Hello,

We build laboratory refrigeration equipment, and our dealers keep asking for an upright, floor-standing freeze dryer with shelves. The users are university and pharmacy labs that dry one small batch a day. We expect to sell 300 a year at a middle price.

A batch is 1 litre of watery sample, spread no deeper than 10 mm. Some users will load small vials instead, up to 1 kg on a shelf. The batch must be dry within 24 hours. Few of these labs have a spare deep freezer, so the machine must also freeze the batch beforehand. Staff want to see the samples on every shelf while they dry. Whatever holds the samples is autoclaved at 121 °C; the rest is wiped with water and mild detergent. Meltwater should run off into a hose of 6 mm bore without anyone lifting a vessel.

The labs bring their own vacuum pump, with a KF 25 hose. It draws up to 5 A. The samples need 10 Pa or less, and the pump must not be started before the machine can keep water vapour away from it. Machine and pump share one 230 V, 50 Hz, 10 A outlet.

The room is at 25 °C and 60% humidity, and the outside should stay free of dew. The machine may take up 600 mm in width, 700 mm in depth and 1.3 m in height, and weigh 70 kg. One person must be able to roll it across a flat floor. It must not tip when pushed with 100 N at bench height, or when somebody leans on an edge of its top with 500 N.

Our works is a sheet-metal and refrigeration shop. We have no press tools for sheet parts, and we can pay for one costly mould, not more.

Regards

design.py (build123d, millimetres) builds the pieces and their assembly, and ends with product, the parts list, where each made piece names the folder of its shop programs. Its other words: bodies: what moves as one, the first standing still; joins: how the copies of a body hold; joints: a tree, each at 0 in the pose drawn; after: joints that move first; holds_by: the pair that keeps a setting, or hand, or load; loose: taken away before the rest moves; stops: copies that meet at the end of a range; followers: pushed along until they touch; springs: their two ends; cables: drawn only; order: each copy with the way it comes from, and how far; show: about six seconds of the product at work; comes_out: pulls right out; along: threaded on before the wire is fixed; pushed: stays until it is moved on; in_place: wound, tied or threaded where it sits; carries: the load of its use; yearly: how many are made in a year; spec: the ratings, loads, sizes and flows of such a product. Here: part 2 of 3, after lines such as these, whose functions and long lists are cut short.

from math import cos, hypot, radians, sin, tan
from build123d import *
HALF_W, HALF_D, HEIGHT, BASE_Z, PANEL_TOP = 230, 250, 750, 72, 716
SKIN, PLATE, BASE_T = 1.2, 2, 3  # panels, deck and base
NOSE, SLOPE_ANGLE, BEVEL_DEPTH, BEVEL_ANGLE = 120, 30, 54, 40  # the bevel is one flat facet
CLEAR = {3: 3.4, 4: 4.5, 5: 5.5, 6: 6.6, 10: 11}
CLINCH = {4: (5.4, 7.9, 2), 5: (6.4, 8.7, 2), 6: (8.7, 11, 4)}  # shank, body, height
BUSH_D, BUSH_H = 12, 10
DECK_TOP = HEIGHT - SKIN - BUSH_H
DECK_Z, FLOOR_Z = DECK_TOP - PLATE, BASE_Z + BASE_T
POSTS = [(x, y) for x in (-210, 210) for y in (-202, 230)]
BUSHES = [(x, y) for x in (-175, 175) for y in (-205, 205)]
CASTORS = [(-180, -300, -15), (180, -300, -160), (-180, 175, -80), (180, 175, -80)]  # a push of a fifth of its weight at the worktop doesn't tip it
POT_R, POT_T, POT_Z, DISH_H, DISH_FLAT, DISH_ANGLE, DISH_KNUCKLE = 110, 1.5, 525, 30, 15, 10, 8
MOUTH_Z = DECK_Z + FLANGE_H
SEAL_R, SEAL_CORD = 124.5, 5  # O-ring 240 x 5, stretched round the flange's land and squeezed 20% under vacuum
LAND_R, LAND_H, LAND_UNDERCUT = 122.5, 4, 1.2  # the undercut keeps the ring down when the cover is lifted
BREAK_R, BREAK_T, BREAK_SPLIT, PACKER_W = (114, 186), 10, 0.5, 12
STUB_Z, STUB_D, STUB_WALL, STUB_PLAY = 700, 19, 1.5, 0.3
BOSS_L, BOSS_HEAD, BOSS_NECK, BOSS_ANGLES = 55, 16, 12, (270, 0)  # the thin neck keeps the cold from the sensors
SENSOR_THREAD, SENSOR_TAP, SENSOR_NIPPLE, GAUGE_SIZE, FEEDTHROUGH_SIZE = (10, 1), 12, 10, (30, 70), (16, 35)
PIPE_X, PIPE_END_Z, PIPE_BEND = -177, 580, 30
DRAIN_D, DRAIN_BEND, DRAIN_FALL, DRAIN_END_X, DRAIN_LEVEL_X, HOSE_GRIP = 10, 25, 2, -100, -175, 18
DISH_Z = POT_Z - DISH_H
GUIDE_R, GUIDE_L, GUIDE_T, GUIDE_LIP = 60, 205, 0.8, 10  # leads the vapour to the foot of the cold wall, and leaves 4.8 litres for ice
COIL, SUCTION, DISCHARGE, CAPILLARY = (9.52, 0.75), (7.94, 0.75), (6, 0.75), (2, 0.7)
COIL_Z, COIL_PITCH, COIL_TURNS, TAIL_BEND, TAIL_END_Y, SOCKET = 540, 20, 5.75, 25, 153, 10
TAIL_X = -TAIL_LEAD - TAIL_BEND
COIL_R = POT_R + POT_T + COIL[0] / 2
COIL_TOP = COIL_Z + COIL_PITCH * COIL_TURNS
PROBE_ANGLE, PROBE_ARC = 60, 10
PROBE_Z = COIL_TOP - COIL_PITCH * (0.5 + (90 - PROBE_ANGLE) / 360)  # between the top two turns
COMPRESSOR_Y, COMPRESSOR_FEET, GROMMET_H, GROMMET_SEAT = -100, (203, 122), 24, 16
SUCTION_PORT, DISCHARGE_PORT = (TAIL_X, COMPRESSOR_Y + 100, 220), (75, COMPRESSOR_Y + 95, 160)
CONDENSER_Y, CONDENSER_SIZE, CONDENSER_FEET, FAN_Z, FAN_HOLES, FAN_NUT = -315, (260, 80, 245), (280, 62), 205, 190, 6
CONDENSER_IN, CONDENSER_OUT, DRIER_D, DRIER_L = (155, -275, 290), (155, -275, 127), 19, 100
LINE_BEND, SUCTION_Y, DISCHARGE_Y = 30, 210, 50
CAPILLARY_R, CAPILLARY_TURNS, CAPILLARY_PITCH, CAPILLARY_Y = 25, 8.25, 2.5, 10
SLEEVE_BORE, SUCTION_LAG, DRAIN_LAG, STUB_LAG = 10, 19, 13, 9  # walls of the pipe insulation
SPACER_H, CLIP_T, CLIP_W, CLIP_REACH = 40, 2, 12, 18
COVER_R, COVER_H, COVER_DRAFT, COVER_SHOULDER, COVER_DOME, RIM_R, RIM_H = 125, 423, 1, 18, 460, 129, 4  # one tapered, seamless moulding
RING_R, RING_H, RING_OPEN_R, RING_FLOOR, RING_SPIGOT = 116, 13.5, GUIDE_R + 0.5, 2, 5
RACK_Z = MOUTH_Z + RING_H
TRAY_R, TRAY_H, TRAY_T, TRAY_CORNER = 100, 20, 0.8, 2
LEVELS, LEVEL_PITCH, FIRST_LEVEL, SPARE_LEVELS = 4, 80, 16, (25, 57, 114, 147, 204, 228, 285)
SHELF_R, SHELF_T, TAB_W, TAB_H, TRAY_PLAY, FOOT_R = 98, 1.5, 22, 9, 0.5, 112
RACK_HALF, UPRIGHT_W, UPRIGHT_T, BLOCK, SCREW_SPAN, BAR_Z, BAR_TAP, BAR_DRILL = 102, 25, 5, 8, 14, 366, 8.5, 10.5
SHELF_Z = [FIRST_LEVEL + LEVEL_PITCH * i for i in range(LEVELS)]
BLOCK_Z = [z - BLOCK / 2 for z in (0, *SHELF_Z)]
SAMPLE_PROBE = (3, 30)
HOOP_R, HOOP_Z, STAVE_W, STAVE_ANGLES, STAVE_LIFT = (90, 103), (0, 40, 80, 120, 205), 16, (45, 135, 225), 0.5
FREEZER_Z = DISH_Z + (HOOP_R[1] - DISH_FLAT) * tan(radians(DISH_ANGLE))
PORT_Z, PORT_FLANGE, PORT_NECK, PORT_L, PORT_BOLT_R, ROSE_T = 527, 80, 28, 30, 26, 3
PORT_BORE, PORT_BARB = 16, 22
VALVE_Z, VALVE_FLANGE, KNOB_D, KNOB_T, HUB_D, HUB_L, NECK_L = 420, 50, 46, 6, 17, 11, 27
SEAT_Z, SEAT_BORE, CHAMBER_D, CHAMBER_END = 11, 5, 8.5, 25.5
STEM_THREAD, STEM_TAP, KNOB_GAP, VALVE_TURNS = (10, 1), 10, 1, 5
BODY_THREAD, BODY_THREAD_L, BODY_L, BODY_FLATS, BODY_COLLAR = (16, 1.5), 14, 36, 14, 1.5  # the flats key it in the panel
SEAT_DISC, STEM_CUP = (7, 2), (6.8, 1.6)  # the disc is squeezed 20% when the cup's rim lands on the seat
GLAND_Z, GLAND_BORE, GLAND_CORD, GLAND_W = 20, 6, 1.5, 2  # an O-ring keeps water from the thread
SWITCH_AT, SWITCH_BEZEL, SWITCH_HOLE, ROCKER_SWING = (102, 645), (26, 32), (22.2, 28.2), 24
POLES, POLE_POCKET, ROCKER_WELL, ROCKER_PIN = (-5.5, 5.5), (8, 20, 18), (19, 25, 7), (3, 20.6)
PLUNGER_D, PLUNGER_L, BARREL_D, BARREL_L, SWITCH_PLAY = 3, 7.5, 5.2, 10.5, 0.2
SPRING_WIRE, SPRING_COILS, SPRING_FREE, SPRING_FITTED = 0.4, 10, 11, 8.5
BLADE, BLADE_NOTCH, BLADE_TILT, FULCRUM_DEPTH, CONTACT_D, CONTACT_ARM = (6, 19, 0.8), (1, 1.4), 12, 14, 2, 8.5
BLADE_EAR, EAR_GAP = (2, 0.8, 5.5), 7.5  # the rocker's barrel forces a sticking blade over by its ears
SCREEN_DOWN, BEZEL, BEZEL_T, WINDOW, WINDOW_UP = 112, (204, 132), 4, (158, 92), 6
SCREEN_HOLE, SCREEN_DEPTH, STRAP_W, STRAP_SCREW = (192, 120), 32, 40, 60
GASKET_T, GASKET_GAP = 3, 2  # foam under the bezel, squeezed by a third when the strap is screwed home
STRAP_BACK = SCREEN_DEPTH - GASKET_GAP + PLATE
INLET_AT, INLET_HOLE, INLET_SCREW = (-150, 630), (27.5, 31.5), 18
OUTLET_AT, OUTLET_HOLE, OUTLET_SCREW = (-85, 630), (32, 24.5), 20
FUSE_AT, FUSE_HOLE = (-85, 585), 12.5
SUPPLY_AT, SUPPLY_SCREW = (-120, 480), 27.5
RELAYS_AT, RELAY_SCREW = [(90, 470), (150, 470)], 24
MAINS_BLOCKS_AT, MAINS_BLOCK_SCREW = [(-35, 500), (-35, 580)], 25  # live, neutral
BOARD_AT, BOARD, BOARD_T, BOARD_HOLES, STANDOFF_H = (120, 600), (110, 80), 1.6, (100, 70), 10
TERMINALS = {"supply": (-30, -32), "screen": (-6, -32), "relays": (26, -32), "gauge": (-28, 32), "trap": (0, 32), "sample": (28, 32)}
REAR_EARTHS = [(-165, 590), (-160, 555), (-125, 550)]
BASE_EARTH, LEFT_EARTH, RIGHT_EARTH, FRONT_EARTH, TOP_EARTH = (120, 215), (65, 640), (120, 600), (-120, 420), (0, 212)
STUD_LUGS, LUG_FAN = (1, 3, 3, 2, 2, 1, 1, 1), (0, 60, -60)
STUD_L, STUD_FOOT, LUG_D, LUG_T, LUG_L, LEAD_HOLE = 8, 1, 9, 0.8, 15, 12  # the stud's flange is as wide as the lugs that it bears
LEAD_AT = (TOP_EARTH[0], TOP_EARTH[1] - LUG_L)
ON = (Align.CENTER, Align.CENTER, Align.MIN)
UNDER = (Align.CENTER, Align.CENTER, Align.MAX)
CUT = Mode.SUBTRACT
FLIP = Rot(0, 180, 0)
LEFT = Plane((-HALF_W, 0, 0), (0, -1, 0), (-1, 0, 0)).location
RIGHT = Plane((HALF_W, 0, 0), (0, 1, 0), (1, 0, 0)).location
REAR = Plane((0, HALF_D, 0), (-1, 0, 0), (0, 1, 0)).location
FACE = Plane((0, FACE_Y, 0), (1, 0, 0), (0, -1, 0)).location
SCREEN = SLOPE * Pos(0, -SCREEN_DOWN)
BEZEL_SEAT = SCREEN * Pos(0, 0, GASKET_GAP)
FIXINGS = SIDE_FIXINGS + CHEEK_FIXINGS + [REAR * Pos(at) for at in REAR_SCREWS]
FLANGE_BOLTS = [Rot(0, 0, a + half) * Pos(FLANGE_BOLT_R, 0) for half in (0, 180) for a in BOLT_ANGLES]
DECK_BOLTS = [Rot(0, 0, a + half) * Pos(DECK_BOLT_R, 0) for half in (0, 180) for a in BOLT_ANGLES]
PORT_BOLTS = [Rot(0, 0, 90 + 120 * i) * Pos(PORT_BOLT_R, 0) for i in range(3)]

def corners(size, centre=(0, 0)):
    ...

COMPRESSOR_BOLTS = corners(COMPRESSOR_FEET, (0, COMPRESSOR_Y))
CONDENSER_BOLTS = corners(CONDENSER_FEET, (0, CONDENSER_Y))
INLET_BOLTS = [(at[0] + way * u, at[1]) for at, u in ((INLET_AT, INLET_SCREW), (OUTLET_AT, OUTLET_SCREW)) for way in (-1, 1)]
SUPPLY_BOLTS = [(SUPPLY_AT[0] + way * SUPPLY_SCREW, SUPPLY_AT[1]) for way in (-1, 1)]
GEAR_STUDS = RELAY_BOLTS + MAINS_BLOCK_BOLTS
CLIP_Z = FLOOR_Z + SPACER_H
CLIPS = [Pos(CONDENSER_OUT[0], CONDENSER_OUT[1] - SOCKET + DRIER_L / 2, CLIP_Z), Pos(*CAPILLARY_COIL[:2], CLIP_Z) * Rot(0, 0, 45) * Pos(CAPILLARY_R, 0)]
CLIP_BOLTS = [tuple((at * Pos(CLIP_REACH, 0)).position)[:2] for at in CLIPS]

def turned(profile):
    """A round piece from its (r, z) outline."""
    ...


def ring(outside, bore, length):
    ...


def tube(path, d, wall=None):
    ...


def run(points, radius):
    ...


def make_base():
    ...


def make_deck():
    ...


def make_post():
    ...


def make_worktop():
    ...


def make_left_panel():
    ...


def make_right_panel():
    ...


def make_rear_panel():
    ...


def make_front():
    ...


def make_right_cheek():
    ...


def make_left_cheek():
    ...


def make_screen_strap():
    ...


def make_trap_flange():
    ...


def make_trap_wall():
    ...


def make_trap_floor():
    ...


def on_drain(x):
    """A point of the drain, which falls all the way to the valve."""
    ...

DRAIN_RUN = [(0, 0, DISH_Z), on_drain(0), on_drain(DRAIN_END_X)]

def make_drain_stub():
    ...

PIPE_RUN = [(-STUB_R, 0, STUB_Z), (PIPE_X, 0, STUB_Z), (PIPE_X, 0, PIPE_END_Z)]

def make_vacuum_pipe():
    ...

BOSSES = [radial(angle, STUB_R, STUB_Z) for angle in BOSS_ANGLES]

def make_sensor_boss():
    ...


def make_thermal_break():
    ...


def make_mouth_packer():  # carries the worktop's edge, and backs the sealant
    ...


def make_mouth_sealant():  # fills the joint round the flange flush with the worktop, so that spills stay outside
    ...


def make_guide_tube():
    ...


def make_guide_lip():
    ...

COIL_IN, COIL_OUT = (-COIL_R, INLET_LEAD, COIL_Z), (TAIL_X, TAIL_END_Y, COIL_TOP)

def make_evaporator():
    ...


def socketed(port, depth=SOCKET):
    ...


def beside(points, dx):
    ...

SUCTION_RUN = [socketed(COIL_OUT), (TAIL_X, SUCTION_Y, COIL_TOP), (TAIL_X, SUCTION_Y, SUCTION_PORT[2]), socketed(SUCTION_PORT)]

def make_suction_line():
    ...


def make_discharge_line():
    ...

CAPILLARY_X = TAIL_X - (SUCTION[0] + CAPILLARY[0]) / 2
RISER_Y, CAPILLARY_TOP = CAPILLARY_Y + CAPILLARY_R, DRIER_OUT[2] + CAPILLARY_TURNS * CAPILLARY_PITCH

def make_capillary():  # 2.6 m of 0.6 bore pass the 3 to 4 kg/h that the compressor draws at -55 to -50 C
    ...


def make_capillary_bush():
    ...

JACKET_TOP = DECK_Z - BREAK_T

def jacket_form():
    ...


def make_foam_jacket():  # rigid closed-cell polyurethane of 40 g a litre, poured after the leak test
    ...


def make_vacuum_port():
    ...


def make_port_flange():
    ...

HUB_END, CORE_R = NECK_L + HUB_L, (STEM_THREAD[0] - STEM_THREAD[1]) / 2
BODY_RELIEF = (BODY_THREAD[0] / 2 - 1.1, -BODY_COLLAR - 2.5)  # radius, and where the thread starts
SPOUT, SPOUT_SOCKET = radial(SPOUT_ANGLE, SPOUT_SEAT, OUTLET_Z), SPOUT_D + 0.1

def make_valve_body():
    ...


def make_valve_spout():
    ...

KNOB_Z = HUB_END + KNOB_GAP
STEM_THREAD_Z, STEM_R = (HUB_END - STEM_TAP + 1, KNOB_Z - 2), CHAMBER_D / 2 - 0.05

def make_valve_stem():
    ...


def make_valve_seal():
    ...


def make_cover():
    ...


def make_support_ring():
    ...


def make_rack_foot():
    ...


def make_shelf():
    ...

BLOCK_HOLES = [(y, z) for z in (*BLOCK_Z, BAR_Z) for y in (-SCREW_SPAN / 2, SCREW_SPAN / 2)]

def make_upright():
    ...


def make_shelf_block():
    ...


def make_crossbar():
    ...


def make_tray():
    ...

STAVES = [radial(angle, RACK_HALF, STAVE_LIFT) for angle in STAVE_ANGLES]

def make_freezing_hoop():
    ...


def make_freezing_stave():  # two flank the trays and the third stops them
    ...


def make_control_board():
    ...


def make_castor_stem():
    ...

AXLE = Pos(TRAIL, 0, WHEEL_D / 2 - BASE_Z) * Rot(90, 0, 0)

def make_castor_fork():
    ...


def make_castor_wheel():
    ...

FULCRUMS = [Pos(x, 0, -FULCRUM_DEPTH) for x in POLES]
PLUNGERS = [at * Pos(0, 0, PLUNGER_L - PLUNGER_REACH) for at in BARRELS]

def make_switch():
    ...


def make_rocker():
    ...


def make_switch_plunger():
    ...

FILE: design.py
def make_contact_blade():
    with BuildPart() as blade:
        with BuildSketch():
            Rectangle(*BLADE[:2])
            with GridLocations(BLADE[0] - BLADE_NOTCH[0], 0, 2, 1):
                Rectangle(*BLADE_NOTCH, mode=CUT)
        extrude(amount=BLADE[2])
        with GridLocations(0, EAR_GAP + BLADE_EAR[1], 1, 2):
            Box(*BLADE_EAR, align=ON)
    return blade.part


def make_touch_screen():
    with BuildPart() as screen:
        with BuildSketch():
            RectangleRounded(*BEZEL, 5)
        extrude(amount=BEZEL_T)
        fillet(screen.edges().group_by(Axis.Z)[-1], 2)
        Box(SCREEN_HOLE[0] - 1, SCREEN_HOLE[1] - 1, SCREEN_DEPTH, align=UNDER)
        with Locations((0, WINDOW_UP, 0)):
            Box(*WINDOW, BEZEL_T, align=ON, mode=CUT)
        with Locations((0, 9 - BEZEL[1] / 2, BEZEL_T)):  # window with the power and link lamps
            Box(22, 12, 1, mode=CUT)
            with GridLocations(14, 0, 2, 1):
                Hole(1.2, 2)
        with Locations((0, 0, -SCREEN_DEPTH)), GridLocations(2 * STRAP_SCREW, 0, 2, 1):
            Cylinder(4 / 2, 9, align=ON, mode=CUT)
        with Locations((0, -42, -SCREEN_DEPTH)):
            Box(24, 10, 8, align=UNDER)
    return screen.part


def make_screen_gasket():
    with BuildPart() as gasket:
        with BuildSketch():
            RectangleRounded(BEZEL[0] - 1, BEZEL[1] - 1, 4.5)
            Rectangle(*SCREEN_HOLE, mode=CUT)
        extrude(amount=GASKET_T / 2, both=True)
    return gasket.part


def make_display():
    with BuildPart() as display:
        Box(*WINDOW, 1.5, align=ON)
    return display.part


def make_compressor():
    x, y = COMPRESSOR_FEET
    with BuildPart() as compressor:
        with Locations((0, 0, 3)):
            Box(220, 160, 180, align=ON)
        fillet(compressor.edges(), 70)
        with BuildSketch(Plane.XY.offset(90)):
            RectangleRounded(226, 166, 73)
        extrude(amount=10)
        with BuildSketch():
            RectangleRounded(x + 32, y + 32, 14)
            with Locations(*corners(COMPRESSOR_FEET)):
                Circle(8, mode=CUT)
        extrude(amount=3)
        with Locations((-122, 0, 55)):  # start relay, capacitor and protector
            Box(46, 70, 70)
        with Locations(Pos(35, 55, 130) * REARWARD):  # charging tube, pinched and brazed shut
            Cylinder(3, 90, align=ON)
        for port, (d, _) in ((SUCTION_PORT, SUCTION), (DISCHARGE_PORT, DISCHARGE)):
            with Locations(Pos(Vector(port) - COMPRESSOR.position) * Rot(90, 0, 0)):
                Cylinder(d / 2 + 1, 50, align=ON)
                Cylinder(d / 2 + 0.05, SOCKET, align=ON, mode=CUT)
    return compressor.part


def make_grommet():
    return turned([(3.3, 0), (15, 0), (15, GROMMET_SEAT), (8, GROMMET_SEAT), (8, GROMMET_SEAT + 3), (10, GROMMET_SEAT + 3), (8, GROMMET_H), (3.3, GROMMET_H)])


def make_condenser():
    (w, d, h), fan = CONDENSER_SIZE, FAN_Z - FLOOR_Z
    with BuildPart() as condenser:
        Box(w, d, h, align=ON)
        with Locations((0, -3, 10)):
            Box(w - 3, d, h - 12, align=ON, mode=CUT)
        with Locations((0, -10, 10)), GridLocations(10, 0, 25, 1):
            Box(0.5, 50, h - 12, align=ON)
        with Locations(*[(0, -10, z) for z in range(41, h - 20, 25)]):
            Cylinder(4, w + 20, rotation=(0, 90, 0))
        with Locations(Pos(0, d / 2, fan) * Rot(90, 0, 0)):
            Cylinder(100, 3, align=ON, mode=CUT)
            with GridLocations(FAN_HOLES, FAN_HOLES, 2, 2):  # rivet nuts
                Cylinder(4, FAN_NUT, align=ON)
                Cylinder(4 / 2, FAN_NUT, align=ON, mode=CUT)
        Box(CONDENSER_FEET[0] + 18, d, 1.5, align=ON)
        with Locations(*corners(CONDENSER_FEET)):
            Hole(CLEAR[5] / 2)
        for port in (CONDENSER_IN, CONDENSER_OUT):
            x, y, z = Vector(port) - CONDENSER.position
            add(tube(run([(x, y, z), (x, -10, z), (w / 2, -10, z)], 12), 8, (8 - DISCHARGE[0] - 0.1) / 2))
    return condenser.part


def make_fan_frame():
    with BuildPart() as frame:
        Box(210, 210, 3, align=ON)
        Cylinder(103, 60, align=ON)
        Hole(100)
        with GridLocations(FAN_HOLES, FAN_HOLES, 2, 2):
            Hole(CLEAR[4] / 2)
        with Locations((0, 0, 55)):
            Cylinder(40, 5, align=ON)
            Box(203, 10, 5, align=ON)
            Box(10, 203, 5, align=ON)
            Cylinder(5, 45, align=UNDER)
        with BuildSketch(Plane.XY.offset(58)):  # finger guard
            for r in range(90, 40, -10):
                Circle(r + 1)
                Circle(r - 1, mode=CUT)
        extrude(amount=2)
    return frame.part


def make_fan_rotor():
    with BuildPart() as rotor:
        with Locations((0, 0, 10)):
            Cylinder(40, 44, align=ON)
        with Locations(*[Rot(0, 0, 72 * i) * Pos(62, 0, 30) * Rot(-30, 0, 0) for i in range(5)]):
            Box(64, 56, 2)
        Hole(5.05)
    return rotor.part


def make_drier():
    inlet, outlet = DISCHARGE[0] / 2, CAPILLARY[0] / 2 + 0.05
    return turned([(inlet - 0.75, 0), (inlet, 0), (inlet, 18), (DRIER_D / 2, 28), (DRIER_D / 2, DRIER_L - 24), (2.5, DRIER_L - 12), (2.5, DRIER_L), (outlet, DRIER_L), (outlet, DRIER_L - 14), (inlet - 0.75, DRIER_L - 20)])


def make_clip(width, stack=0):
    """A cushioned clip round a tube, or round a stack of turns, with its foot on z = 0."""
    middle = CONDENSER_OUT[2] - CLIP_Z + stack / 2
    with BuildPart() as clip:
        with BuildSketch(Plane.XZ):
            with Locations((width / 2, 0)):
                Rectangle(CLIP_T, middle, align=Align.MIN)
                Rectangle(CLIP_REACH + CLIP_W / 2 - width / 2, CLIP_T, align=Align.MIN)
            with Locations((0, middle)):
                for d, mode in ((width + 2 * CLIP_T, Mode.ADD), (width - 0.08, CUT)):
                    SlotOverall(d + stack, d, rotation=90, mode=mode) if stack else Circle(d / 2, mode=mode)
        extrude(amount=CLIP_W / 2, both=True)
        with Locations((CLIP_REACH, 0)):
            Hole(CLEAR[4] / 2)
    return clip.part


def sleeve(points, radius, bore, wall):
    """Pipe insulation, cut to lie on the jacket."""
    return tube(run(points, radius), bore + 2 * wall, wall) - jacket_form()


def make_suction_sleeve():
    with BuildPart() as lagging:
        add(sleeve(beside([(TAIL_X, COIL_R, COIL_TOP), *SUCTION_RUN[1:3], SUCTION_PORT], -CAPILLARY[0] / 2), LINE_BEND, SLEEVE_BORE, SUCTION_LAG))
        with Locations((CAPILLARY_X, RISER_Y + LINE_BEND / 2, SUCTION_PORT[2])):  # the capillary comes in through the seam
            Box(CAPILLARY[0] + 0.5, LINE_BEND + 4, 2 * SUCTION_LAG, align=UNDER, mode=CUT)
    return lagging.part


def make_vacuum_sleeve():
    return sleeve([*PIPE_RUN[:2], VACUUM_HOSE_RUN[0]], PIPE_BEND, STUB_D, STUB_LAG)


def make_drain_sleeve():
    return sleeve([*DRAIN_RUN[:2], DRAIN_HOSE_RUN[0]], DRAIN_BEND, DRAIN_D, DRAIN_LAG)


def make_feedthrough_sleeve():
    return BOSSES[1] * ring(STUB_D + 2 * STUB_LAG, STUB_D, BOSS_L + FEEDTHROUGH_SIZE[1]) - jacket_form()


VACUUM_HOSE_D, DRAIN_HOSE_D = 28, 16
VACUUM_HOSE_RUN = [(PIPE_X, 0, PIPE_END_Z + HOSE_GRIP), (PIPE_X, 0, PORT_Z), (PORT_BARB - HOSE_GRIP - HALF_W, 0, PORT_Z)]
DRAIN_HOSE_RUN = [on_drain(DRAIN_END_X + HOSE_GRIP), on_drain(DRAIN_LEVEL_X), (BODY_L - HOSE_GRIP - HALF_W, 0, VALVE_Z)]


def make_vacuum_hose():
    return tube(run(VACUUM_HOSE_RUN, PIPE_BEND), VACUUM_HOSE_D, (VACUUM_HOSE_D - STUB_D + 1) / 2)


def make_drain_hose():
    return tube(run(DRAIN_HOSE_RUN, 200), DRAIN_HOSE_D, (DRAIN_HOSE_D - DRAIN_D + 1) / 2)


def make_hose_clamp(d):
    with BuildPart() as clamp:
        Cylinder(d / 2 + 0.5, 9)
        with Locations((0, d / 2 + 3)):
            Box(18, 7, 9)
        Hole(d / 2 - 0.2)
    return clamp.part


def make_sensor(d, length):
    with BuildPart() as sensor:
        Cylinder(SENSOR_THREAD[0] / 2, SENSOR_NIPPLE, align=UNDER)
        with BuildSketch():
            RegularPolygon(17 / 2, 6, major_radius=False)
        extrude(amount=8)
        with Locations((0, 0, 8)):
            Cylinder(d / 2, length - 8, align=ON)
    return sensor.part


def make_trap_probe():
    with BuildPart() as probe:
        with BuildSketch(Plane.XZ):
            with Locations((POT_R + POT_T + 2, 0)):
                Rectangle(4, 8)
        revolve(axis=Axis.Z, revolution_arc=PROBE_ARC)
    return probe.part


def make_sample_probe():
    with BuildPart() as probe:
        Cylinder(SAMPLE_PROBE[0] / 2, SAMPLE_PROBE[1], align=ON)
    return probe.part


def mains_fitting(hole, screw):
    with BuildPart() as fitting:
        Box(2 * screw + 9, hole[1] + 3, 3, align=ON)
        Box(hole[0] - 0.5, hole[1] - 0.5, 20, align=UNDER)
        with GridLocations(2 * screw, 0, 2, 1):
            Hole(CLEAR[3] / 2)
        with Locations((-7, 0, -20), (7, 0, -20), (0, 6, -20)):
            Box(0.8, 6.3, 8, align=UNDER)
    return fitting.part


def make_mains_inlet():
    with BuildPart() as inlet:  # IEC 60320 C14
        add(mains_fitting(INLET_HOLE, INLET_SCREW))
        with Locations((0, 5, 3)):
            Box(24, 16, 17, align=UNDER, mode=CUT)
        with Locations((-7, 3, -14), (7, 3, -14)):
            Box(2, 4, 12, align=ON)
        with Locations((0, 7, -14)):
            Box(2, 4, 15, align=ON)
        with Locations((0, -10, 3)):  # fuse drawer
            Box(22, 8, 1, align=ON)
    return inlet.part


def make_pump_socket():
    with BuildPart() as socket:  # IEC 60320 sheet F
        add(mains_fitting(OUTLET_HOLE, OUTLET_SCREW))
        with Locations((0, 0, 3)):
            Box(29, 21, 17, align=UNDER, mode=CUT)
            Box(23, 15.5, 17, align=UNDER)
            with Locations((-7, -2), (7, -2), (0, 2)):
                Box(2.5, 5, 16, align=UNDER, mode=CUT)
    return socket.part


def make_fuse_holder():
    return turned([(0, 10), (6, 10), (6, 3), (8, 3), (8, 0), (6, 0), (6, -12), (5, -12), (5, -32), (0, -32)])


def make_power_supply():
    with BuildPart() as supply:
        Box(99, 82, 30, align=ON)
        with Locations((0, 41, 30)):  # terminal strip
            Box(99, 28, 32, mode=CUT)
        with GridLocations(2 * SUPPLY_SCREW, 0, 2, 1):
            Cylinder(3 / 2, 6, align=ON, mode=CUT)
    return supply.part


def make_relay():
    with BuildPart() as relay:
        Box(45, 58, 24, align=ON)
        with GridLocations(0, 2 * RELAY_SCREW, 1, 2):
            Hole(CLEAR[4] / 2)
            with Locations((0, 0, 4)):
                Box(13, 13, 20, align=ON, mode=CUT)
    return relay.part


MAINS_WAYS = (-13.5, -4.5, 4.5, 13.5)


def make_mains_block():
    with BuildPart() as block:
        Box(16, 2 * MAINS_BLOCK_SCREW + 10, 4, align=ON)
        Box(16, 37, 18, align=ON)
        with GridLocations(0, 2 * MAINS_BLOCK_SCREW, 1, 2):
            Hole(CLEAR[4] / 2)
        with Locations(*[(0, y, 18) for y in MAINS_WAYS]):
            Hole(1.5, 6)
    return block.part


def make_earth_stud():
    return turned([(0, 0), (LUG_D / 2, 0), (LUG_D / 2, STUD_FOOT), (2, STUD_FOOT), (2, STUD_L), (0, STUD_L)])


def make_lead_grommet():
    r = LEAD_HOLE / 2
    return turned([(4, -PLATE - 1.5), (r + 2, -PLATE - 1.5), (r + 2, -PLATE), (r, -PLATE), (r, 0), (r + 2, 0), (r + 2, 1.5), (4, 1.5)])


def make_earth_lug():
    with BuildPart() as lug:
        Cylinder(LUG_D / 2, LUG_T, align=ON)
        with Locations((0, -10)):
            Box(4, 14, LUG_T, align=ON)
        Hole(4.3 / 2)
    return lug.part


# ---------------------------------------------------------------- standard parts

def screw(d, length, head, key):
    """head: its (r, z) outline from the rim to the top."""
    with BuildPart() as piece:
        add(turned([(0, -length), (d / 2, -length), (d / 2, 0), *head, (0, head[-1][1])]))
        with BuildSketch(Plane.XY.offset(head[-1][1])):
            RegularPolygon(key / 2, 6, major_radius=False)
        extrude(amount=-head[-1][1] / 2, mode=CUT)
    return piece.part


def button_screw(d, length):
    return screw(d, length, [(0.95 * d, 0), (0.95 * d, 0.1 * d), (0.85 * d, 0.24 * d), (0.65 * d, 0.42 * d), (0.4 * d, 0.55 * d)], {3: 2, 4: 2.5, 5: 3}[d])


def cap_screw(d, length):
    r = {4: 3.5, 5: 4.25, 6: 5}[d]
    return screw(d, length, [(r, 0), (r, d)], d - 1)


def nut(d, across, height):
    with BuildPart() as piece:
        with BuildSketch():
            RegularPolygon(across / 2, 6, major_radius=False)
        extrude(amount=height)
        Hole(d / 2)
    return piece.part


def clinch_nut(d):
    shank, body, height = CLINCH[d]
    return turned([(d / 2, -0.9), (shank / 2, -0.9), (shank / 2, 0), (body / 2, 0), (body / 2, height), (d / 2, height)])


def inside(wall, at, depth=SKIN):
    """A place behind a panel whose z points into the cabinet."""
    return wall * Pos(at) * FLIP * Pos(0, 0, depth)


PORT, VALVE, SWITCH = LEFT * Pos(0, PORT_Z), LEFT * Pos(0, VALVE_Z), LEFT * Pos(SWITCH_AT)
COMPRESSOR, CONDENSER = Pos(0, COMPRESSOR_Y, FLOOR_Z + GROMMET_SEAT), Pos(0, CONDENSER_Y, FLOOR_Z)
REARWARD = Rot(-90, 0, 0)
FAN = Pos(0, CONDENSER_Y + CONDENSER_SIZE[1] / 2, FAN_Z) * REARWARD
GAUGE, FEEDTHROUGH = [at * Pos(0, 0, BOSS_L) for at in BOSSES]
PROBE = Pos(0, 0, PROBE_Z) * Rot(0, 0, PROBE_ANGLE - PROBE_ARC / 2)
TRAY_Z = [RACK_Z + z + SHELF_T + TRAY_T for z in SHELF_Z]
SAMPLE = Pos(0, 0, TRAY_Z[0] + SAMPLE_PROBE[0] / 2) * REARWARD
SWIVELS = [Pos(x, y, BASE_Z) * Rot(0, 0, a) for x, y, a in CASTORS]
UPRIGHTS = [Pos(0, 0, RACK_Z) * Rot(0, 0, a) * Pos(0, -RACK_HALF) * Rot(90, 0, 0) for a in (-90, 90)]
BOARD_PLACE, SUPPLY = inside(REAR, BOARD_AT, STANDOFF_H), inside(REAR, SUPPLY_AT)
RELAYS = [inside(REAR, at) for at in RELAYS_AT]
MAINS_BLOCKS = [inside(REAR, at) for at in MAINS_BLOCKS_AT]
EARTHS = [at * Pos(0, 0, STUD_FOOT) for at in (*[inside(REAR, at) for at in REAR_EARTHS], Pos(*BASE_EARTH, FLOOR_Z), inside(LEFT, LEFT_EARTH),
                                               inside(RIGHT, RIGHT_EARTH), inside(FACE, FRONT_EARTH), inside(Pos(0, 0, HEIGHT), TOP_EARTH))]
LUGS = [at * Pos(0, 0, i * LUG_T) * Rot(0, 0, LUG_FAN[i]) for at, count in zip(EARTHS, STUD_LUGS) for i in range(count)]
LUG_TOPS = [at * Pos(0, 0, count * LUG_T) for at, count in zip(EARTHS, STUD_LUGS)]

if __name__ == "__main__":
    post, thermal_break, boss, upright, block, shelf, tray = make_post(), make_thermal_break(), make_sensor_boss(), make_upright(), make_shelf_block(), make_shelf(), make_tray()
    stem, fork, wheel, grommet = make_castor_stem(), make_castor_fork(), make_castor_wheel(), make_grommet()
    relay, mains_block, earth_stud, lug = make_relay(), make_mains_block(), make_earth_stud(), make_earth_lug()
    hoop, stave, spacer, washer4, washer5 = make_freezing_hoop(), make_freezing_stave(), nut(4, 8, SPACER_H), ring(12, 4.3, 1), ring(15, 5.3, 1.2)
    spring, plunger, blade = ring(PLUNGER_D, PLUNGER_D - 2 * SPRING_WIRE, SPRING_FITTED), make_switch_plunger(), make_contact_blade()
    vacuum_clamp, drain_clamp = make_hose_clamp(VACUUM_HOSE_D), make_hose_clamp(DRAIN_HOSE_D)
    m3x6, m3x10, m3x12, m4x8, m4x10, m5x8 = [button_screw(*size) for size in ((3, 6), (3, 10), (3, 12), (4, 8), (4, 10), (5, 8))]
    m4x16, m5x16, m6x35 = cap_screw(4, 16), cap_screw(5, 16), cap_screw(6, 35)
    clinch4, clinch5, clinch6 = clinch_nut(4), clinch_nut(5), clinch_nut(6)
    nut3, nut4, nut10 = nut(3, 5.5, 2.4), nut(4, 7, 3.2), nut(10, 16, 8.4) + ring(15, 10, 11.4)
    lock4, lock5, lock6, washer6, washer10 = ring(8, 4.3, 0.5), ring(10, 5.3, 0.6), ring(11, 6.4, 0.7), ring(18, 6.4, 1.6), ring(20, 10.5, 2)
    bush, standoff, stud = ring(BUSH_D, 4, BUSH_H), ring(4.2, 3, STANDOFF_H), Cylinder(2, 12, align=ON)
    assembly = Compound(children=[
        Pos(0, 0, BASE_Z) * make_base(),  # Base-1
        Pos(0, 0, DECK_TOP) * make_deck(),  # Deck-1
        *[Pos(*at, FLOOR_Z) * post for at in POSTS],  # Post
        *[inside(at, (0, 0), SKIN + (PLATE if at.position.Z > VALVE_Z else BASE_T)) * clinch5 for at in FIXINGS],  # Panel nut
        *[Pos(0, 0, DECK_TOP) * at * clinch5 for at in DECK_BOLTS],  # Deck nut
        *[Pos(*at, BASE_Z) * FLIP * clinch5 for at in CONDENSER_BOLTS],  # Condenser nut
        *[Pos(*at, BASE_Z) * FLIP * clinch6 for at in COMPRESSOR_BOLTS],  # Compressor nut
        *[at * stem for at in SWIVELS],  # Castor stem
        *[at * fork for at in SWIVELS],  # Castor fork
        *[at * AXLE * wheel for at in SWIVELS],  # Castor wheel
        *[at * Pos(0, 0, BASE_T) * washer10 for at in SWIVELS],  # Castor washer
        *[at * Pos(0, 0, BASE_T + 2) * nut10 for at in SWIVELS],  # Castor nut
        Pos(0, 0, HEIGHT) * make_worktop(),  # Worktop-1
        *[Pos(*at, DECK_TOP) * bush for at in BUSHES],  # Weld bush
        *[Pos(*at, DECK_Z) * FLIP * m4x8 for at in BUSHES],  # Worktop screw
        LEFT * make_left_panel(),  # Left panel-1
        RIGHT * make_right_panel(),  # Right panel-1
        REAR * make_rear_panel(),  # Rear panel-1
        Location() * make_front(),  # Front-1
        Location() * make_left_cheek(),  # Left cheek-1
        Location() * make_right_cheek(),  # Right cheek-1
        *[at * m5x8 for at in FIXINGS],  # Panel screw
        SCREEN * Pos(0, 0, GASKET_GAP / 2) * make_screen_gasket(),  # Screen gasket-1
        BEZEL_SEAT * make_touch_screen(),  # Touch screen-1
        BEZEL_SEAT * Pos(0, WINDOW_UP) * make_display(),  # Display-1
        SCREEN * make_screen_strap(),  # Screen strap-1
        *[inside(SCREEN, (x, 0), STRAP_BACK) * m4x8 for x in (-STRAP_SCREW, STRAP_SCREW)],  # Strap screw
        SWITCH * make_switch(),  # Switch-1
        SWITCH * make_rocker(),  # Rocker-1
        *[SWITCH * at * spring for at in PLUNGERS],  # Switch spring
        *[SWITCH * at * plunger for at in PLUNGERS],  # Switch plunger
        *[SWITCH * at * Rot(BLADE_TILT, 0, 0) * blade for at in FULCRUMS],  # Contact blade
        Pos(0, 0, DECK_Z) * make_trap_flange(),  # Trap flange-1
        Pos(0, 0, POT_Z) * make_trap_wall(),  # Trap wall-1
        Pos(0, 0, DISH_Z) * make_trap_floor(),  # Trap floor-1
        Location() * make_drain_stub(),  # Drain stub-1
        Location() * make_vacuum_pipe(),  # Vacuum pipe-1
        *[at * boss for at in BOSSES],  # Sensor boss
        GAUGE * make_sensor(*GAUGE_SIZE),  # Vacuum gauge-1
        FEEDTHROUGH * make_sensor(*FEEDTHROUGH_SIZE),  # Probe feedthrough-1
        PROBE * make_trap_probe(),  # Trap probe-1
        *[Pos(0, 0, DECK_Z - BREAK_T) * Rot(0, 0, a) * thermal_break for a in (0, 180)],  # Thermal break
        *[Pos(0, 0, JACKET_TOP) * at * FLIP * washer4 for at in FLANGE_BOLTS],  # Flange washer
        *[Pos(0, 0, JACKET_TOP - 1) * at * FLIP * m4x16 for at in FLANGE_BOLTS],  # Flange screw
        *[Pos(0, 0, JACKET_TOP) * at * FLIP * washer5 for at in DECK_BOLTS],  # Deck washer
        *[Pos(0, 0, JACKET_TOP - 1.2) * at * FLIP * m5x16 for at in DECK_BOLTS],  # Deck screw
        Pos(0, 0, DECK_TOP) * make_mouth_packer(),  # Mouth packer-1
        Pos(0, 0, DECK_Z) * make_mouth_sealant(),  # Mouth sealant-1
        Location() * make_foam_jacket(),  # Foam jacket-1
        Location() * make_evaporator(),  # Evaporator-1
        Pos(socketed(COIL_IN)) * REARWARD * make_capillary_bush(),  # Capillary bush-1
        Location() * make_capillary(),  # Capillary-1
        Location() * make_suction_line(),  # Suction line-1
        Location() * make_suction_sleeve(),  # Suction sleeve-1
        Location() * make_vacuum_sleeve(),  # Vacuum sleeve-1
        Location() * make_drain_sleeve(),  # Drain sleeve-1
        Location() * make_feedthrough_sleeve(),  # Feedthrough sleeve-1
        Location() * make_discharge_line(),  # Discharge line-1
        Pos(socketed(CONDENSER_OUT)) * REARWARD * make_drier(),  # Drier-1
        CLIPS[0] * make_clip(DRIER_D),  # Drier clip-1
        CLIPS[1] * make_clip(CAPILLARY[0], int(CAPILLARY_TURNS) * CAPILLARY_PITCH + 0.6),  # Capillary clip-1
        *[Pos(*at, FLOOR_Z) * spacer for at in CLIP_BOLTS],  # Clip spacer
        *[Pos(*at, BASE_Z) * FLIP * m4x10 for at in CLIP_BOLTS],  # Spacer screw
        *[Pos(*at, CLIP_Z + CLIP_T) * m4x10 for at in CLIP_BOLTS],  # Clip screw
        COMPRESSOR * make_compressor(),  # Compressor-1
        *[Pos(*at, FLOOR_Z) * grommet for at in COMPRESSOR_BOLTS],  # Grommet
        *[Pos(*at, FLOOR_Z + GROMMET_H) * washer6 for at in COMPRESSOR_BOLTS],  # Compressor washer
        *[Pos(*at, FLOOR_Z + GROMMET_H + 1.6) * lock6 for at in COMPRESSOR_BOLTS],  # Compressor lock washer
        *[Pos(*at, FLOOR_Z + GROMMET_H + 1.6 + 0.7) * m6x35 for at in COMPRESSOR_BOLTS],  # Compressor screw
        CONDENSER * make_condenser(),  # Condenser-1
        *[Pos(*at, FLOOR_Z + 1.5) * lock5 for at in CONDENSER_BOLTS],  # Condenser washer
        *[Pos(*at, FLOOR_Z + 1.5 + 0.6) * m5x8 for at in CONDENSER_BOLTS],  # Condenser screw
        FAN * make_fan_frame(),  # Fan-1
        FAN * make_fan_rotor(),  # Fan rotor-1
        *[FAN * Pos(*at, 3) * lock4 for at in corners((FAN_HOLES, FAN_HOLES))],  # Fan washer
        *[FAN * Pos(*at, 3 + 0.5) * m4x10 for at in corners((FAN_HOLES, FAN_HOLES))],  # Fan screw
        PORT * make_vacuum_port(),  # Vacuum port-1
        PORT * make_port_flange(),  # Port flange-1
        *[inside(PORT * at, (0, 0)) * clinch4 for at in PORT_BOLTS],  # Port nut
        *[PORT * at * Pos(0, 0, ROSE_T) * m4x8 for at in PORT_BOLTS],  # Port screw
        VALVE * make_valve_body(),  # Valve body-1
        VALVE * make_valve_stem(),  # Valve stem-1
        VALVE * Pos(0, 0, SEAT_Z + STEM_CUP[1]) * make_valve_seal(),  # Valve seal-1
        VALVE * Pos(0, 0, GLAND_Z) * Torus((GLAND_BORE + GLAND_CORD) / 2, GLAND_CORD / 2),  # Gland seal-1
        VALVE * SPOUT * FLIP * make_valve_spout(),  # Valve spout-1
        inside(VALVE, (0, 0)) * ring(50, 17, 3),  # Valve washer-1
        inside(VALVE, (0, 0), SKIN + 3) * nut(16, 24, 8),  # Valve nut-1
        Location() * make_vacuum_hose(),  # Vacuum hose-1
        Location() * make_drain_hose(),  # Drain hose-1
        Pos(PIPE_X, 0, PIPE_END_Z + HOSE_GRIP - 7) * vacuum_clamp,  # Vacuum clamp-1
        inside(PORT, (0, 0), PORT_BARB - HOSE_GRIP + 7) * Rot(0, 0, 180) * vacuum_clamp,  # Vacuum clamp-2
        Pos(on_drain(DRAIN_END_X + HOSE_GRIP - 7)) * Rot(0, 90 - DRAIN_FALL, 0) * drain_clamp,  # Drain clamp-1
        inside(VALVE, (0, 0), BODY_L - HOSE_GRIP + 7) * drain_clamp,  # Drain clamp-2
        REAR * Pos(INLET_AT) * make_mains_inlet(),  # Mains inlet-1
        REAR * Pos(OUTLET_AT) * make_pump_socket(),  # Pump socket-1
        *[REAR * Pos(*at, 3) * m3x10 for at in INLET_BOLTS],  # Socket screw
        *[inside(REAR, at) * nut3 for at in INLET_BOLTS],  # Socket nut
        REAR * Pos(FUSE_AT) * make_fuse_holder(),  # Fuse holder-1
        inside(REAR, FUSE_AT) * nut(12, 18, 6),  # Fuse nut-1
        SUPPLY * make_power_supply(),  # Power supply-1
        *[REAR * Pos(at) * m3x6 for at in SUPPLY_BOLTS],  # Supply screw
        *[at * relay for at in RELAYS],  # Relay
        *[at * mains_block for at in MAINS_BLOCKS],  # Terminal block
        *[inside(REAR, at, 0) * stud for at in GEAR_STUDS],  # Panel stud
        *[inside(REAR, at, SKIN + 4) * nut4 for at in GEAR_STUDS],  # Stud nut
        *[at * Pos(0, 0, -STUD_FOOT) * earth_stud for at in EARTHS],  # Earth stud
        *[at * lug for at in LUGS],  # Earth lug
        *[at * lock4 for at in LUG_TOPS],  # Earth washer
        *[at * Pos(0, 0, 0.5) * nut4 for at in LUG_TOPS],  # Earth nut
        Pos(*LEAD_AT, DECK_TOP) * make_lead_grommet(),  # Lead grommet-1
        BOARD_PLACE * make_control_board(),  # Control board-1
        *[inside(REAR, at, 0) * standoff for at in corners(BOARD_HOLES, BOARD_AT)],  # Standoff
        *[BOARD_PLACE * Pos(*at, BOARD_T) * m3x6 for at in corners(BOARD_HOLES)],  # Board screw

        Pos(0, 0, MOUTH_Z - LAND_H / 2) * Torus(SEAL_R, SEAL_CORD / 2),  # Cover seal-1
        *[Pos(0, 0, FREEZER_Z + z) * hoop for z in HOOP_Z],  # Freezing hoop
        *[Pos(0, 0, FREEZER_Z) * at * stave for at in STAVES],  # Freezing stave
        Pos(0, 0, MOUTH_Z) * make_support_ring(),  # Support ring-1
        Pos(0, 0, MOUTH_Z + RING_FLOOR) * make_guide_lip(),  # Guide lip-1
        Pos(0, 0, MOUTH_Z + RING_FLOOR + SKIN - GUIDE_L) * make_guide_tube(),  # Guide tube-1
        Pos(0, 0, RACK_Z) * make_rack_foot(),  # Rack foot-1
        *[Pos(0, 0, RACK_Z + z) * shelf for z in SHELF_Z],  # Shelf
        *[at * Pos(0, z) * block for z in BLOCK_Z for at in UPRIGHTS],  # Shelf block
        *[at * upright for at in UPRIGHTS],  # Upright
        UPRIGHTS[0] * Pos(0, BAR_Z, -RACK_HALF) * make_crossbar(),  # Crossbar-1
        *[at * Pos(*hole, UPRIGHT_T) * m3x12 for at in UPRIGHTS for hole in BLOCK_HOLES],  # Rack screw
        *[Pos(0, 0, z) * tray for z in TRAY_Z],  # Tray
        SAMPLE * make_sample_probe(),  # Sample probe-1
        Pos(0, 0, MOUTH_Z) * make_cover(),  # Cover-1
    ])


def made(material, finish, *names, **more):
    return {name: {"folder": name.lower().replace(" ", "_"), "material": material, "finish": finish, **more} for name in names}


def bought(name, what, finish="stainless steel", **more):
    return {name: {"bought": what, "finish": finish, **more}}


def thread(male, size, start, end):
    return {"male": male, "d": size[0], "pitch": size[1], "from": start, "to": end}


def each(name, count, first=1):
    return [f"{name}-{i}" for i in range(first, first + count)]


def point(place, *at):
    return list((place * Pos(*at)).position) if at else list(place.position)


def put(copies, way, travel=40):
    return {"put": copies if isinstance(copies, list) else [copies], "from": list(way), "travel": travel}


def guide(copy, *moves):
    return {"put": [copy], "path": [list(move) for move in moves]}


def earthing(i, way):
    lugs = each("Earth lug", STUD_LUGS[i - 1], 1 + sum(STUD_LUGS[:i - 1]))
    return [put(copy, way) for copy in (*lugs, f"Earth washer-{i}", f"Earth nut-{i}")]


def outward(at, length):
    return Vector(at.position.X, at.position.Y).normalized() * length


def group(name, *steps):
    return {"group": name, "steps": [{"put": [steps[0]] if isinstance(steps[0], str) else steps[0]}, *steps[1:]]}


def wire(colour, *points, d=2.6, ends_on=()):
    """A lead through points; it curves smoothly from each to the next. ends_on: the bodies of its last points."""
    bodies = ["cabinet"] * (len(points) - len(ends_on)) + list(ends_on)
    points = [Vector(p) for p in points]
    ways = [(b - a).normalized() for a, b in zip(points, points[1:])]
    ways = [ways[0], *[(a + b).normalized() for a, b in zip(ways, ways[1:])], ways[-1]]
    return {"d": d, "finish": f"{colour} plastic", "through": [[body, list(p), list(way)] for body, p, way in zip(bodies, points, ways)]}


def lead(place, x, y, z, out=20):
    """A terminal, and the point at which its lead has left it."""
    return [point(place, x, y, z), point(place, x, y, z + out)]


def act(name, joint, grip, at, hold, by, curve, source="worked"):
    return {"act": name, "joint": joint, "from": curve[0][0], "to": curve[-1][0], "grip": grip, "at": at, "hold": hold, "by": by, "curve": curve, "source": source}


STEEL, STAINLESS, PAINT = "steel DC01", "stainless steel 304", "#ced2d2 paint"
UP, DOWN, TO_LEFT, TO_RIGHT, TO_FRONT, TO_REAR = (0, 0, 1), (0, 0, -1), (-1, 0, 0), (1, 0, 0), (0, -1, 0), (0, 1, 0)
OUT_OF_SLOPE = Vector(0, -cos(radians(SLOPE_ANGLE)), sin(radians(SLOPE_ANGLE)))
BOSS_WAYS = [Plane(at).z_dir for at in BOSSES]
DOWN_THE_DRAIN = Vector(-cos(radians(DRAIN_FALL)), 0, -sin(radians(DRAIN_FALL)))
CASTOR, SWITCH_NAME = "swivel castor 50 x 28 with M10 stem and brake, height 72, offset 22, 120 kg", "rocker switch, two-pole, 250 V 16 A, snap-in 22 x 28, operating force 5 N"
SCREEN_NAME, FAN_NAME = "7 inch touch screen 24 V 6 W, RS-485", "axial fan 200 mm with wire guard, 230 V 45 W"
LOW_NUTS, HIGH_NUTS = [{f"Panel nut-{i}": Plane(at).z_dir * -15 for i, at in enumerate(FIXINGS, 1) if (at.position.Z > VALVE_Z) == high} for high in (False, True)]
RACK_LIFT, COVER_LIFT, TRAP_LIFT, TRAY_TRAVEL, VALVE_OPEN = 60, 430, 250, 220, 360 * VALVE_TURNS
RACK_AWAY = RACK_LIFT + TRAP_LIFT
HOOP_NAMES, STAVE_NAMES = each("Freezing hoop", len(HOOP_Z)), each("Freezing stave", len(STAVES))
SLEEVES = {"Suction sleeve": ("Suction line-1", SLEEVE_BORE, SUCTION_LAG), "Vacuum sleeve": ("Vacuum pipe-1", STUB_D, STUB_LAG),
           "Drain sleeve": ("Drain stub-1", DRAIN_D, DRAIN_LAG), "Feedthrough sleeve": ("Sensor boss-2", STUB_D, STUB_LAG)}
KNOB_RIM, COVER_GRIP = point(VALVE, KNOB_D / 2, 0, KNOB_Z + KNOB_T / 2), [0, -COVER_R, MOUTH_Z + 40]

# Terminals, as (x, y, z) on their units
inlet_l, inlet_n, inlet_e = [lead(REAR * Pos(INLET_AT), x, y, -28, -15) for x, y in ((-7, 0), (7, 0), (0, 6))]
socket_l, socket_n, socket_e = [lead(REAR * Pos(OUTLET_AT), x, y, -28, -15) for x, y in ((-7, 0), (7, 0), (0, 6))]
switch_in_l, switch_out_l, switch_in_n, switch_out_n = [lead(SWITCH, x, y, -28, -10) for x in POLES for y in (0, -CONTACT_ARM)]
supply_l, supply_n, supply_e, supply_minus, supply_plus = [lead(SUPPLY, x, 34, 14, 26) for x in (20, 10, 0, -10, -20)]
(cold_in, cold_out, cold_plus, cold_minus), (pump_in, pump_out, pump_plus, pump_minus) = [[lead(at, x, y, 24) for y in (-22, 22) for x in (14, -14)] for at in RELAYS]
motor_l, motor_n, motor_e = [lead(COMPRESSOR * Rot(0, -90, 0), 60, y, 145) for y in (20, 0, -20)]
fan_l, fan_n, fan_e = [lead(FAN, x, 20, 60) for x in (-20, -10, 0)]
fuse_in, fuse_out = [lead(REAR * Pos(FUSE_AT), 0, y, -32, -12) for y in (-3, 3)]
live, neutral = [[lead(at, 0, y, 12, 30) for y in MAINS_WAYS] for at in MAINS_BLOCKS]
(inlet_earth, to_socket, to_frame, to_right, to_supply, to_left, to_top,
 frame_earth, to_motor, left_earth, to_front, right_earth, front_earth, top_earth) = [lead(at, 0, -LUG_L, LUG_T) for at in LUGS]
pad = lambda name, pin=0: lead(BOARD_PLACE, TERMINALS[name][0] + 5 * pin, TERMINALS[name][1], BOARD_T, 25)
left_of_trap = lambda z: [(-204, -30, z), (-204, 100, z), (-110, 172, z)]
behind_trap = lambda z: [(-60, 172, z), (20, 172, z)]
down_to_motor = lambda x: [(x, 185, 380), (x - 30, 70, 230)]

product = {
    "name": "Upright laboratory freeze dryer",
    "yearly": 300,
    "pieces": {
        **made(STEEL, PAINT, "Deck", "Left panel", "Right panel", "Rear panel", "Front", "Left cheek", "Right cheek"),
        **made("mild steel S235", PAINT, "Base", "Post"), **made("galvanised steel DX51D", "zinc steel", "Screen strap"),
        **made(STAINLESS, "stainless steel", "Worktop", "Trap flange", "Trap wall", "Trap floor", "Drain stub", "Vacuum pipe", "Sensor boss", "Vacuum port", "Port flange",
               "Valve spout", "Guide tube", "Guide lip", "Freezing hoop", "Freezing stave", "Rack foot", "Shelf", "Shelf block", "Crossbar", "Tray"),
        **made(STAINLESS, "stainless steel", "Valve body", threads=[thread(False, STEM_THREAD, [0, 0, HUB_END], [0, 0, HUB_END - STEM_TAP]),
                                                                    thread(True, BODY_THREAD, [0, 0, BODY_RELIEF[1]], [0, 0, -BODY_THREAD_L])]),
        **made(STAINLESS, "stainless steel", "Valve stem", threads=[thread(True, STEM_THREAD, *[[0, 0, z] for z in STEM_THREAD_Z])]),
        **made("copper", "copper", "Evaporator", "Capillary", "Capillary bush", "Suction line", "Discharge line"),
        **made("foam", "#e3d6a4 plastic", "Foam jacket"), **made("silicone", "black rubber", "Mouth sealant"), **made("rubber EPDM", "black rubber", "Valve seal"),
        **{name: {"bought": f"closed-cell pipe insulation, bore {bore}, wall {wall}", "finish": "black foam", "material": "foam"} for name, (_, bore, wall) in SLEEVES.items()},
        **made("acetal (POM)", "#efe7d2 plastic", "Thermal break", "Mouth packer", "Support ring"), **made("acrylic", "clear", "Cover", "Upright"), **made("FR4", "green plastic", "Control board"),
        **bought("Castor stem", CASTOR, "blackened steel", grams=60, threads=[thread(True, (10, 1.5), [0, 0, 0], [0, 0, 20])]),
        **bought("Castor fork", CASTOR, "blackened steel", grams=200), **bought("Castor wheel", CASTOR, "black plastic", grams=60),
        **bought("Switch", SWITCH_NAME, "black plastic", grams=10), **bought("Rocker", SWITCH_NAME, "black plastic", grams=3),
        **bought("Switch plunger", SWITCH_NAME, "white plastic", material="PA6"), **bought("Contact blade", SWITCH_NAME, "brass", material="brass C260"),
        **bought("Switch spring", f"compression spring, wire {SPRING_WIRE}, outer {PLUNGER_D}, free length {SPRING_FREE}, {SPRING_COILS} active coils, 1.5 N/mm, supplied in the rocker", "zinc steel", material="spring steel"),
        **bought("Touch screen", SCREEN_NAME, "#1c2022 plastic", grams=520, threads=[thread(False, (4, 0.7), [x, 0, -SCREEN_DEPTH], [x, 0, 9 - SCREEN_DEPTH]) for x in (-STRAP_SCREW, STRAP_SCREW)]),
        **bought("Display", SCREEN_NAME, "#2438a0 plastic", grams=60), **bought("Screen gasket", "closed-cell panel gasket of the 7 inch screen, 3 thick", "black foam", material="foam"),
        **bought("Compressor", "hermetic low-temperature compressor, R404A, 18 cm3, 230 V 650 W with start relay, capacitor and overload protector", "black paint", grams=12000),
        **bought("Grommet", "compressor mounting grommet 30 x 24 with sleeve", "black rubber", material="rubber NR"),
        **bought("Condenser", "finned air condenser 260 x 245 with shroud", "aluminium", grams=1800,
                 threads=[thread(False, (4, 0.7), [x, CONDENSER_SIZE[1] / 2, z], [x, CONDENSER_SIZE[1] / 2 - FAN_NUT, z]) for x, z in corners((FAN_HOLES, FAN_HOLES), (0, FAN_Z - FLOOR_Z))]),
        **bought("Fan", FAN_NAME, "black paint", grams=800), **bought("Fan rotor", FAN_NAME, "black plastic", grams=400),
        **bought("Drier", "spun copper filter drier 19 x 100", "copper", material="copper", grams=40),
        **bought("Drier clip", "rubber-lined P-clip 19", "black rubber", material="rubber EPDM", grams=10),
        **bought("Capillary clip", "rubber-lined P-clip 15, pinched flat", "black rubber", material="rubber EPDM", grams=8),
        **bought("Clip spacer", "hexagon spacer M4 x 40, tapped through", "zinc steel", threads=[thread(False, (4, 0.7), [0, 0, 0], [0, 0, SPACER_H])]),
        **bought("Vacuum hose", "moulded 90 degree hose elbow 18 x 28, wire-reinforced", "black rubber", material="rubber NBR"),
        **bought("Drain hose", "vacuum hose 9 x 16", "black rubber", material="rubber EPDM"),
        **bought("Vacuum clamp", "worm-drive hose clamp 20-32"), **bought("Drain clamp", "worm-drive hose clamp 12-20"),
        **bought("Vacuum gauge", "Pirani gauge 24 V 1 W, 0-10 V, M10 x 1 with bonded seal", grams=120, threads=[thread(True, SENSOR_THREAD, [0, 0, 0], [0, 0, -SENSOR_NIPPLE])]),
        **bought("Probe feedthrough", "vacuum feedthrough for a Pt100 sample probe, M10 x 1 with bonded seal", grams=40, threads=[thread(True, SENSOR_THREAD, [0, 0, 0], [0, 0, -SENSOR_NIPPLE])]),
        **bought("Trap probe", "Pt100 surface temperature sensor", grams=5), **bought("Sample probe", "Pt100 sample probe 3 x 30 on a 1 m PTFE lead", material="stainless steel 316", grams=2),
        **bought("Terminal block", "single-pole distribution terminal block, 4 ways, 250 V 32 A, finger-safe", "grey plastic", grams=20),
        **bought("Mains inlet", "IEC C14 mains inlet with 10 A time-lag fuse, 250 V", "black plastic", grams=20),
        **bought("Pump socket", "IEC sheet F outlet 250 V 10 A", "black plastic", grams=15),
        **bought("Fuse holder", "panel fuse holder 5 x 20 with 6.3 A time-lag fuse", "black plastic", grams=8, threads=[thread(True, (12, 1), [0, 0, 0], [0, 0, -12])]),
        **bought("Power supply", "enclosed power supply 230 V to 24 V 35 W", "aluminium", grams=230, threads=[thread(False, (3, 0.5), [x, 0, 0], [x, 0, 6]) for x in (-SUPPLY_SCREW, SUPPLY_SCREW)]),
        **bought("Relay", "solid-state relay 230 V 25 A, 4-32 V input", "black plastic", grams=90),
        **bought("Earth lug", "ring terminal M4", "tin", material="copper"), **bought("Lead grommet", "cable grommet 12 x 8 for 2 mm sheet", "black rubber", material="rubber CR"),
        **{name: {"bought": f"toothed lock washer DIN 6798 A {d}", "finish": "stainless steel"}
           for name, d in (("Earth washer", 4.3), ("Fan washer", 4.3), ("Condenser washer", 5.3), ("Compressor lock washer", 6.4))},
        **bought("Earth stud", "wide-flange weld stud M4 x 8", "copper", material="mild steel S235", threads=[thread(True, (4, 0.7), [0, 0, STUD_FOOT], [0, 0, STUD_L])]),
        **bought("Weld bush", "stud-welding bush M4 x 10", material=STAINLESS, threads=[thread(False, (4, 0.7), [0, 0, 0], [0, 0, BUSH_H])]),
        **bought("Cover seal", "ORING 240x5", "grey rubber", material="silicone"), **bought("Gland seal", "ORING 6x1.5", "black rubber", material="rubber EPDM"),
        **bought("Compressor washer", "wide washer 6.4 x 18 x 1.6"), **bought("Valve washer", "wide washer 17 x 50 x 3"),
        **bought("Flange washer", "wide washer 4.3 x 12 x 1"), **bought("Deck washer", "wide washer 5.3 x 15 x 1.2"),  # their screws are thread-locked, at 1 and 2 N m
        **{name: {"bought": size, "finish": "stainless steel"} for size, names in {
            "ISO7380 M3x6": ("Supply screw", "Board screw"), "ISO7380 M3x10": ("Socket screw",), "ISO7380 M3x12": ("Rack screw",),
            "ISO7380 M4x8": ("Worktop screw", "Strap screw", "Port screw"), "ISO7380 M4x10": ("Fan screw", "Spacer screw", "Clip screw"), "ISO7380 M5x8": ("Panel screw", "Condenser screw"),
            "ISO4762 M4x16": ("Flange screw",), "ISO4762 M5x16": ("Deck screw",), "ISO4762 M6x35": ("Compressor screw",),
            "CLINCH M4": ("Port nut",), "CLINCH M5": ("Panel nut", "Deck nut", "Condenser nut"), "CLINCH M6": ("Compressor nut",),
            "ISO4032 M3": ("Socket nut",), "ISO4032 M4": ("Stud nut", "Earth nut"), "ISO7040 M10": ("Castor nut",), "ISO7089 M10": ("Castor washer",),
            "ISO4035 M12x1": ("Fuse nut",), "ISO4035 M16x1.5": ("Valve nut",), "STUD M4x12": ("Panel stud",), "STANDOFF M3x10": ("Standoff",)}.items() for name in names},
    },
    "bodies": {
        "cabinet": ["Base-1"], "cover": ["Cover-1"], "knob": ["Valve stem-1", "Valve seal-1", "Gland seal-1"], "rocker": ["Rocker-1"], "fan": ["Fan rotor-1"],
        **{f"{body} {i}": [f"{piece}-{i}"] for body, piece in (("plunger", "Switch plunger"), ("blade", "Contact blade")) for i in (1, 2)},
        "ring": ["Support ring-1", "Guide lip-1", "Guide tube-1"], "freezing rack": HOOP_NAMES + STAVE_NAMES,
        "rack": ["Rack foot-1", "Crossbar-1", *each("Upright", 2), *each("Shelf", LEVELS), *each("Shelf block", 2 * len(BLOCK_Z)), *each("Rack screw", 2 * len(BLOCK_HOLES))],
        "tray 1": ["Tray-1", "Sample probe-1"], **{f"tray {i}": [f"Tray-{i}"] for i in range(2, LEVELS + 1)},
        **{f"{part} {i}": [f"Castor {part}-{i}"] for part in ("fork", "wheel") for i in range(1, 5)},
    },
    "joins": [
        *[[p, plate, "weld"] for p in each("Post", 4) for plate in ("Base-1", "Deck-1")],  # MIG
        *[[cheek, "Front-1", "weld"] for cheek in ("Left cheek-1", "Right cheek-1")],  # TIG, ground flush
        *[[b, "Worktop-1", "weld"] for b in each("Weld bush", 4)],  # stud welds
        *[[s, sheet, "weld"] for s, sheet in zip(each("Earth stud", len(EARTHS)), (*["Rear panel-1"] * len(REAR_EARTHS), "Base-1", "Left panel-1", "Right panel-1", "Front-1", "Worktop-1"))],
        *[[part, "Trap wall-1", "weld"] for part in ("Trap flange-1", "Trap floor-1", "Vacuum pipe-1", *each("Sensor boss", 2))],  # TIG, vacuum tight
        ["Drain stub-1", "Trap floor-1", "weld"], ["Port flange-1", "Vacuum port-1", "weld"],
        *[[f"Shelf block-{2 * i + j}", plate, "weld"] for i, plate in enumerate(["Rack foot-1", *each("Shelf", LEVELS)]) for j in (1, 2)],  # TIG tacks
        *[[hoop, stave, "weld"] for hoop in HOOP_NAMES for stave in STAVE_NAMES], ["Guide lip-1", "Guide tube-1", "weld"],  # TIG
